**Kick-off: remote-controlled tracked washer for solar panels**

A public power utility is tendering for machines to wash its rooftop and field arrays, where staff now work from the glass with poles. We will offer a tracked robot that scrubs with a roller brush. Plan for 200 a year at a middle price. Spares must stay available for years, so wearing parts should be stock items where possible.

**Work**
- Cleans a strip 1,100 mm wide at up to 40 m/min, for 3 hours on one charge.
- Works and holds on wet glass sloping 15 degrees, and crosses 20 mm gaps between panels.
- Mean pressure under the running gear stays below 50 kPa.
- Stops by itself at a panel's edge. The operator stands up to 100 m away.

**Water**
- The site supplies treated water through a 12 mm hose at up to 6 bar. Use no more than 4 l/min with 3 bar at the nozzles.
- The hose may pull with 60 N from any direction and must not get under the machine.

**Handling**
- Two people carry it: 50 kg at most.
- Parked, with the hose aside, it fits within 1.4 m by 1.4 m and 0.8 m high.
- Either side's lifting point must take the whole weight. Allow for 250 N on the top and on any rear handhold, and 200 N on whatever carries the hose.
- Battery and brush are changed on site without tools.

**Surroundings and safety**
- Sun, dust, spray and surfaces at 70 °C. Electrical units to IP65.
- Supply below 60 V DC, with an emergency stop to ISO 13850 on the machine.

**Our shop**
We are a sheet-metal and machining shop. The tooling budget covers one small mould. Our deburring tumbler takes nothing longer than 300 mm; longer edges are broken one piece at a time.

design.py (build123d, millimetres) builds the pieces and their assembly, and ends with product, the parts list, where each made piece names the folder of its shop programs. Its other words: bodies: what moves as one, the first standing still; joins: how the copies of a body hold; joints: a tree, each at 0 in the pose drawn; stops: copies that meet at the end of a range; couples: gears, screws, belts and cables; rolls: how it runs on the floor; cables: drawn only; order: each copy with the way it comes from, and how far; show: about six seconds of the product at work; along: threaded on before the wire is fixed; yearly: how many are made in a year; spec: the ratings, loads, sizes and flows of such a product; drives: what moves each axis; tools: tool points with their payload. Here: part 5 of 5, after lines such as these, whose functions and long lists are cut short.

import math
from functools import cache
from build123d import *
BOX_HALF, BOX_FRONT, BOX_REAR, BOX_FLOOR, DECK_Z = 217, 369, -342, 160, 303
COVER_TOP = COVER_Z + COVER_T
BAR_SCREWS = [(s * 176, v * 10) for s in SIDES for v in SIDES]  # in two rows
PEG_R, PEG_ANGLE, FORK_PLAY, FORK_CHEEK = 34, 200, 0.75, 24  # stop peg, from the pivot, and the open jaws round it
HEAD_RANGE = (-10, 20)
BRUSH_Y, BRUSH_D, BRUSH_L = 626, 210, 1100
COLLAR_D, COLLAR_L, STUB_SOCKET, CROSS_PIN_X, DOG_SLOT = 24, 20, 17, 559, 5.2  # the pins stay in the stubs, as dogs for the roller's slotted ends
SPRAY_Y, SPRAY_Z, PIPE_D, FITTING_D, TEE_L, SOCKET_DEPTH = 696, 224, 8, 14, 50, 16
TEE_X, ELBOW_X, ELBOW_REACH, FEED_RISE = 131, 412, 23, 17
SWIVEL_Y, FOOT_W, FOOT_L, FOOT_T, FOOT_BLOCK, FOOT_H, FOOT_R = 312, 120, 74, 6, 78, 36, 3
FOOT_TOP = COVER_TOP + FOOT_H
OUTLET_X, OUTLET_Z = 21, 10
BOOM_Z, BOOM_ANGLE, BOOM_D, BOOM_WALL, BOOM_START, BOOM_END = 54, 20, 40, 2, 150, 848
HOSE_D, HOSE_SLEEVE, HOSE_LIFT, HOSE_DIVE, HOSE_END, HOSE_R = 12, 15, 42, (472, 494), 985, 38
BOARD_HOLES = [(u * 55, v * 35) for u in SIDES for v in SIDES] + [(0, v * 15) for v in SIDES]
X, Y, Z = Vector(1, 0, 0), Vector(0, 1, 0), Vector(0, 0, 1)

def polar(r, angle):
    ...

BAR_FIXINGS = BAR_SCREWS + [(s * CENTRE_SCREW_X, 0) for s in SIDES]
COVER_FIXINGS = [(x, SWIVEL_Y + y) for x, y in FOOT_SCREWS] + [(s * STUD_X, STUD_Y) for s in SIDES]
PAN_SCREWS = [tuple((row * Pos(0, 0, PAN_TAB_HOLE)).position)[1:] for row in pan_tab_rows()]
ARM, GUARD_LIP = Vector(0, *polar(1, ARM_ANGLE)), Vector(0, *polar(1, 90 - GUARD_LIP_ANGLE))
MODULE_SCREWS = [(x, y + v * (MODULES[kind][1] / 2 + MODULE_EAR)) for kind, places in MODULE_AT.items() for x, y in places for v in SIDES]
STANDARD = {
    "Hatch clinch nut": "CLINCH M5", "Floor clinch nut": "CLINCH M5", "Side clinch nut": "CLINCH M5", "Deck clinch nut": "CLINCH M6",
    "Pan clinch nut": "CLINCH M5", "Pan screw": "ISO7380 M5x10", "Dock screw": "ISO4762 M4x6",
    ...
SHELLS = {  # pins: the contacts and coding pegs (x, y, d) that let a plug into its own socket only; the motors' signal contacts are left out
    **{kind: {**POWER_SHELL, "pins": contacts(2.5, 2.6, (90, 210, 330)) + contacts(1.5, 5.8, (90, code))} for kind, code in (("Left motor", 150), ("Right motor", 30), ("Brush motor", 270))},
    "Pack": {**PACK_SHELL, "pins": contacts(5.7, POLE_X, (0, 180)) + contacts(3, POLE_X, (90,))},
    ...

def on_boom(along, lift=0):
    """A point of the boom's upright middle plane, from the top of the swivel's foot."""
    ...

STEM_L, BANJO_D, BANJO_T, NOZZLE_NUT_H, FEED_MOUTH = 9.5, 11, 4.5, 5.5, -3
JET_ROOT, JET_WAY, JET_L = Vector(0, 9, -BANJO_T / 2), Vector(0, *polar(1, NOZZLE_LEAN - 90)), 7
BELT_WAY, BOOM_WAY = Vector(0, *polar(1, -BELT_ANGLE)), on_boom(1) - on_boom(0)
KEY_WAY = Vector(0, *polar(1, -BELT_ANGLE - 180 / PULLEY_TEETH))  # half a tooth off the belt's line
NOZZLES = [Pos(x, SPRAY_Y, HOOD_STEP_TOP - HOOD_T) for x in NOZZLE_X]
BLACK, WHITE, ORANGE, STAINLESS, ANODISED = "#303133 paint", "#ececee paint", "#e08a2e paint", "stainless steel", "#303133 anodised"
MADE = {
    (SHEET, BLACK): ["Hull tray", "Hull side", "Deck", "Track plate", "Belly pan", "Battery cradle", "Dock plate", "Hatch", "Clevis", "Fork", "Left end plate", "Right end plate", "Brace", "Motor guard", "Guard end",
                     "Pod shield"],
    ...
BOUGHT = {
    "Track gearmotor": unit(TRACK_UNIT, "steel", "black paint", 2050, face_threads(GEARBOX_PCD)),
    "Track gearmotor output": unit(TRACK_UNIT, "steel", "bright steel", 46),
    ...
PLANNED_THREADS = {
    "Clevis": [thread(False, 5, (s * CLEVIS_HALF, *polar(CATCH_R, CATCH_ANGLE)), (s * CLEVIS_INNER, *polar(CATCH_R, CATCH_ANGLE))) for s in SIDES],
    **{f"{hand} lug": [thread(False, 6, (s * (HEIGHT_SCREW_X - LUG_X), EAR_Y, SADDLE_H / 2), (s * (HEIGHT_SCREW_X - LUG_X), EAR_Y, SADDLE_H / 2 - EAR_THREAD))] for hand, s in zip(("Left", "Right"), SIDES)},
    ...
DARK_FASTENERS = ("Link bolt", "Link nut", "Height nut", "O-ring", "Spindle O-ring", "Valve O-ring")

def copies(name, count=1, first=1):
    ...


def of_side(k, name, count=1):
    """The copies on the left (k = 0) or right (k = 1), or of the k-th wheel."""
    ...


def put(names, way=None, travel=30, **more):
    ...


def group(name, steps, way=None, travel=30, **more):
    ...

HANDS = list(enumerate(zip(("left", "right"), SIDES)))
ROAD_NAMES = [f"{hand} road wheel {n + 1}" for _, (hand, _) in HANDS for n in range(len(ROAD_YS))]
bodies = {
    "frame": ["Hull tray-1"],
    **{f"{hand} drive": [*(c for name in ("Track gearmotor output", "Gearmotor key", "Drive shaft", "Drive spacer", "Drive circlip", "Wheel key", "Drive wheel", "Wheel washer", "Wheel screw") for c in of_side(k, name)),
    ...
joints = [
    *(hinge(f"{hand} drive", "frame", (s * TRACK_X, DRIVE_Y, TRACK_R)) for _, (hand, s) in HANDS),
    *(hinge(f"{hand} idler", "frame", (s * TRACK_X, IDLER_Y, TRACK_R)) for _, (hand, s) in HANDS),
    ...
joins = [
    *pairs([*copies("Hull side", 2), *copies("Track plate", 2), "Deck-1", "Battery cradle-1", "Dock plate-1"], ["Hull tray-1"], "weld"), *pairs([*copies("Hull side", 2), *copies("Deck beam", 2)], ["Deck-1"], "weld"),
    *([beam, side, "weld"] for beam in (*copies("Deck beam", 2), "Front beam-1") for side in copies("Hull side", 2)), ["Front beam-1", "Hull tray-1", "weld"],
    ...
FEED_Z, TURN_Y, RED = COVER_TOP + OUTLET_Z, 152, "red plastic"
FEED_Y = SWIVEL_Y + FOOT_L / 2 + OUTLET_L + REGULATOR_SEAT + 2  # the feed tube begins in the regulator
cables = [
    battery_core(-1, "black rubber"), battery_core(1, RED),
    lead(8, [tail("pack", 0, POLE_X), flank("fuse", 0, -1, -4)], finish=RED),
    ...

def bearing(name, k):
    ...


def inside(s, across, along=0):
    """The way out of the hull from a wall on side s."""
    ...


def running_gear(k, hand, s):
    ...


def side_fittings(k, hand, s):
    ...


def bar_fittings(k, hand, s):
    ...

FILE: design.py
def head_brace(k, hand, s):
    return [put(of_side(k, "Brace"), ARM), put(of_side(k, "Brace screw"), ARM, 15), put(of_side(k, "Brace foot screw"), -s * X, 10)]


def each_side(steps):
    return [step for k, (hand, s) in HANDS for step in steps(k, hand, s)]


hull_steps = [
    put("Hull tray-1"), put(copies("Hatch clinch nut", 4), Y, 10), put(copies("Floor clinch nut", 4), Z, 10), put("Front beam-1", -Y),
    *group("tub", [put(copies("Cross member", 2)), *each_side(lambda k, hand, s: group(f"{hand} plate", [put(of_side(k, "Track plate")), put(of_side(k, "Tension block"), s * X)], s * X))], -Z),
    put("Dock plate-1", Z, 150), put("Battery cradle-1", Z, 150),
    *each_side(lambda k, hand, s: group(f"{hand} side", [put(of_side(k, "Hull side")), put(of_side(k, "Side clinch nut"), -s * X, 10), put(of_side(k, "Rail sleeve", 2), s * X), put(of_side(k, "Side rail"), s * X)], s * X)),
    *group("deck", [put("Deck-1"), put(copies("Deck clinch nut", 4), -Z, 10), put(copies("Deck beam", 2), -Z)], Z, 40), put(copies("Grommet", 2), path=[[0, -30, 0], [0, 0, -20]])]
BEHIND_BEAM = [[0, -120, 0], [0, 0, DECK_Z]]
bar_steps = [
    put(copies("Beam sleeve", len(BAR_FIXINGS)), path=BEHIND_BEAM), put("Crossbar-1", Y), put(copies("Crossbar screw", len(BAR_SCREWS)), Y, 60), put(copies("Crossbar nut", len(BAR_SCREWS)), path=BEHIND_BEAM),
    put(copies("Clevis sleeve", 2), Y), *each_side(bar_fittings),
    *group("centre bracket", [put("Clevis-1"), put("Bridge-1", Z, 20), *each_side(lambda k, hand, s: [put([*of_side(k, "Bridge screw"), f"Thumb screw-{k + 5}"], s * X, 20)])], Y), put(copies("Clevis screw", 2), Y, 130),
    put(copies("Crossbar nut", 2, len(BAR_SCREWS) + 1), path=BEHIND_BEAM)]
box_steps = [
    put("Control box-1"), put("Vent plug-1", -Y, 15), put("Gland nut-1", path=[[0, 15, 0], [0, 0, -80]]),
    *group("panel", [put("Mounting panel-1"), put(copies("Standoff", len(BOARD_HOLES)), Z, 15), put([*copies("Motor driver", 3), "Converter-1", "Fuse block-1", "Contactor-1", "Bus block-1", "Receiver-1"], -Z),
                     put(copies("Module screw", len(MODULE_SCREWS)), -Z, 40), put("Controller-1", -Z), put(copies("Board screw", len(BOARD_HOLES)), -Z, 15)], -Z, 90), put(copies("Panel screw", 4), -Z, 90),
    put([f"{kind} socket-1" for kind in SHELLS], Y, 15), put("Control box lid-1", -Z), put(copies("Lid screw", 4), -Z, 15)]
spray_steps = [put("Feed fitting-1"), *each_side(lambda k, hand, s: [put(of_side(k, name), s * X, 20) for name in ("Inner pipe", "Branch tee", "Outer pipe", "Spray elbow")])]
head_steps = [
    put("Beam-1"), put("Left end plate-1", -X), put("Right end plate-1", X), *each_side(head_brace),
    put("Centre saddle-1", -Y), put("Fork-1", -Y), put(copies("Fork washer", 2), -Y, 100), put(copies("Fork screw", 2), -Y, 100),
    *group("hood", [put("Hood-1"), put("Strap frame-1", -Z, 80), *group("spray bar", spray_steps, Z, 20), put(copies("Nozzle", 4), -Z, 15), put(copies("Nozzle nut", 4), -Z, 15)], Z, 80),
    *each_side(lambda k, hand, s: group(f"{hand} lug", [put(f"{hand.title()} lug-1"), put(of_side(k, "Lug bush"), -s * X, 12)], -Y)), put(copies("Lug screw", 4), -Y, 60),
    *group("driven end", [put("Drive stub-1"), put("Cross pin-1", KEY_WAY), put(bearing("Brush", 1), -X, 60), put("Stub spacer-1", -X, 50), put("Drive cap-1", -X, 60), put(bearing("Brush", 2), -X, 45),
                          put("Brush circlip-1", -X, 35)], -X, 50),
    put(copies("Cap screw", 4), -X, 15), put("Brush roller-1", path=[[STUB_SOCKET - 1.5, 0, 0], [0, 0, -200]]),
    *group("idle end", [put("Idle stub-1"), put("Cross pin-2", KEY_WAY), put(bearing("Brush", 3), X, 15), put("Brush circlip-2", X, 10), put("Wave spring-1", X, 10), put("Bearing cap-1", X, 25)], X, 50),
    put(copies("Hand screw", 2), X, 15),
    put(["Brush gearmotor-1", "Brush gearmotor output-1"], X, 50), put(copies("Motor washer", 4), -X, 10), put(copies("Motor screw", 4), -X, 20), put(copies("Pulley key", 2), KEY_WAY, 8),
    *group("belt drive", [put(copies("Pulley", 2)), put("Belt-1", in_place="wound")], -X, 35),
    put(["Pulley screw-1", "Pulley screw-3"], KEY_WAY, 12), put(["Pulley screw-2", "Pulley screw-4"], KEY_WAY.cross(X), 12), put("Belt case-1", -X, 50), put(copies("Case screw", 2), -X, 55),
    *group("guard", [put("Motor guard-1"), put("Guard end-1", X, 10), put("Low gland-1", X, 15), put("Gland nut-2", -X, 15)], path=[[0, 0, 3], [0, -100, 0]]),
    put(copies("Guard washer", 2), GUARD_LIP, 10), put(copies("Guard screw", 2), GUARD_LIP, 10)]
swivel_steps = [
    put("Swivel foot-1"), put("Foot plug-1", X), *group("valve", [put("Water valve-1"), put("Valve O-ring-1", Z, 10)], -Z, 25), put("Outlet fitting-1", Y, 10), put("Regulator-1", Y, 25),
    *group("spindle", [put("Spindle-1"), put("O-ring-1", Z, 20), put("O-ring-2", Z, 15), put("Spindle O-ring-1", -Z, 15)], Z, 15),
    *group("hub", [put("Hub-1"), put("Boom socket-1", BOOM_WAY), put(bearing("Swivel", 1), -Z, 15), put("Swivel spacer-1", Z, 105), put(bearing("Swivel", 2), Z, 35)], Z, 125), put("Swivel circlip-1", Z, 35),
    put("Union cap-1", Z, 15), put("Union screw-1", Y, 20), put("Inlet fitting-1", -Y, 12)]
battery_steps = [
    put("Hatch-1"), put("Hatch gasket-1", Y, 10), put(copies("Hatch stop", 4), Y, 10), put(copies("Grip foot", 2), -Y), put("Rear grip-1", -Y), put(copies("Grip screw", 2), Y, 45), put("Battery-1", Y), put(copies("Battery screw", 4), -Y, 15)]
order = [
    *hull_steps, *each_side(running_gear), *each_side(side_fittings), *bar_steps,
    put(["Stop switch-1", "Stop button-1"], -Y, 45), put(["Main switch-1", "Main button-1"], -Y, 45),
    *(put(name, path=[[0, 50, 0], [-s * 20, 0, 0], [0, 0, DECK_Z]]) for name, s in (("Stop switch nut-1", 1), ("Main switch nut-1", -1))),
    put("Battery plug-1", path=[[0, 30, 0], [0, 0, 120]]), put(copies("Dock screw", 2), path=[[0, 30, 0], [0, 0, 120]]),
    *group("control box", box_steps, -Z, 150), put(copies("Box screw", 4), -Z, 150), put([f"{kind} plug-1" for kind in SHELLS], path=[[0, 15, 0], [0, 0, -150]]),
    put("Barrel-1", Y, 40), *each_side(lambda k, hand, s: [put(of_side(k, "Centre pin"), s * X), put(of_side(k, "Stop peg"), s * X, 20), put(of_side(k, "Peg nut"), path=inside(s, 20, -20))]),
    *group("head", head_steps, Vector(0, *polar(1, PEG_ANGLE - sum(HEAD_RANGE) / 2 - 180)), 100),
    *each_side(lambda k, hand, s: [put(of_side(k, "Side pin"), s * X, 50), put(of_side(k, "Wave washer"), -s * X, 20), put(of_side(k, "Knurled nut"), -s * X, 20)]),
    *group("height screws", [put(copies("Height screw", 2)), put(copies("Height nut", 2), -Z, 30)], Z, 30), put("Inline connector-1", Z),
    put("Cover gasket-1", Z, 10), put(copies("Cover stop", len(COVER_FIXINGS)), Z, 10),
    *group("cover", [put("Cover-1"), put(copies("Weld stud", 2), -Z), put("Antenna-1", Z, 20), put("Gland nut-3", -Z, 20)], Z),
    put(copies("Cover washer", 2), -Z, 15), put(copies("Cover nut", 2), -Z, 15), *group("swivel", swivel_steps, Z, 60), put(copies("Foot screw", 4), Z, 25),
    put("Boom-1", BOOM_WAY, 130), put(copies("Boom screw", 2), BOOM_WAY.cross(-X), 10),
    put("Supply hose-1", in_place="threaded"), *group("hose clamp", [put("Hose bush-1"), put(copies("Clamp screw", 2), BOOM_WAY.cross(-X), 30)], BOOM_WAY, 180),
    put(copies("Bush screw", 2), BOOM_WAY.cross(-X), 10),
    *group("pan", [put("Belly pan-1"), *each_side(lambda k, hand, s: [put(of_side(k, "Pan clinch nut", len(PAN_SCREWS)), -s * X, 10)])], -Z, 150),
    *each_side(lambda k, hand, s: [put(of_side(k, "Pan screw", len(PAN_SCREWS)), s * X, 100)]),
    *group("battery", battery_steps, -Y, 300), put(copies("Thumb screw", 4), -Y, 15)]

product = {
    "name": "Tracked solar panel cleaning robot", "yearly": 200,
    "pieces": {**{name: {"folder": name.lower().replace(" ", "_"), "material": material, "finish": finish, **({"threads": PLANNED_THREADS[name]} if name in PLANNED_THREADS else {})}
                  for (material, finish), names in MADE.items() for name in names},
               **{name: {"bought": number, "finish": "black" if name in DARK_FASTENERS else STAINLESS} for name, number in STANDARD.items()}, **BOUGHT},
    "bodies": bodies, "joints": joints, "joins": joins,
    "stops": [{"joint": "head", "at": end, "between": ["Fork-1", "Stop peg-1"]} for end in HEAD_RANGE],
    "couples": [*({"follows": f"{hand} idler", "drive": f"{hand} drive", "between": [*of_side(k, "Idler"), *of_side(k, "Drive wheel")], "belt": f"Track-{k + 1}"} for k, (hand, _) in HANDS),
                *({"follows": name, "drive": f"{name.split()[0]} drive", "between": [*of_side(j, "Road wheel"), *of_side(j // 5, "Drive wheel")], "belt": f"Track-{j // 5 + 1}"} for j, name in enumerate(ROAD_NAMES)),
                {"follows": "brush", "drive": "brush motor", "between": ["Pulley-2", "Pulley-1"], "belt": "Belt-1"}],
    "rolls": {"along": [0, 1, 0], "wheels": [[f"{hand} drive", *of_side(k, "Drive wheel")] for k, (hand, _) in HANDS]},

    "drives": [*({"joint": f"{hand} drive", "by": [*of_side(k, "Track gearmotor"), *of_side(k, "Track gearmotor output")], "rated": 8, "peak": 20, "speed": 860, "brake": True} for k, (hand, _) in HANDS),
               {"joint": "brush motor", "by": ["Brush gearmotor-1", "Brush gearmotor output-1"], "rated": 3.4, "peak": 7, "speed": 3000}],
    "tools": [{"on": "Brush roller-1", "at": [0, BRUSH_Y, 0], "payload_kg": 0}],
    "cables": cables, "order": order,
    "show": [{"move": {"brush motor": 720}, "seconds": 1},
             {"move": {"roll": 600, "brush motor": 2880, "boom": 50}, "seconds": 2.5, "steady": True},
             {"move": {"head": 12, "brush motor": 3600}, "seconds": 0.8},
             {"move": {"head": 0, "brush motor": 4320}, "seconds": 0.8},
             {"move": {"roll": 0, "brush motor": 6120, "boom": -40}, "seconds": 2, "steady": True}],
    "spec": {"grams": 39000,
             "volts": 33.6, "watts": 500, "run_hours": 3,  # 500 W is the motors' rating; cleaning a panel takes about 190 W of the pack's 590 W h
             "ip": 65,  # of the electric units; the hull round them only sheds spray
             "loads": [*({"on": name, "newtons": 440, "way": [0, 0, 1]} for name in copies("Side handle", 2)),  # the whole weight on one handle
                       {"on": "Rear grip-1", "newtons": 250, "way": [0, 0, 1]}, {"on": "Cover-1", "newtons": 250, "way": [0, 0, -1], "at": [0, 0, COVER_TOP]},
                       {"on": "Boom-1", "newtons": 200, "way": [0, 0, -1], "at": list(Vector(0, SWIVEL_Y, FOOT_TOP) + on_boom(BOOM_END - 10, BOOM_D / 2))},  # a hand leans on its tip; the hose pulls with 60 N
                       *({"joint": f"{hand} drive", "newton_metres": 20} for _, (hand, _) in HANDS), {"joint": "brush", "newton_metres": 7}],
             "flows": [{"of": "water", "bar": 6, "in": list(Vector(0, SWIVEL_Y, FOOT_TOP) + on_boom(HOSE_END - 2)), "out": [OUTLET_X, FEED_Y + 6, FEED_Z], "bore": 3},
                       {"of": "water", "bar": 6, "in": [FEED_MOUTH - 4, SPRAY_Y, SPRAY_Z + FEED_RISE], "out": list(NOZZLES[-1].position + JET_ROOT + JET_WAY * (JET_L - 2.5)), "bore": 1}]}}
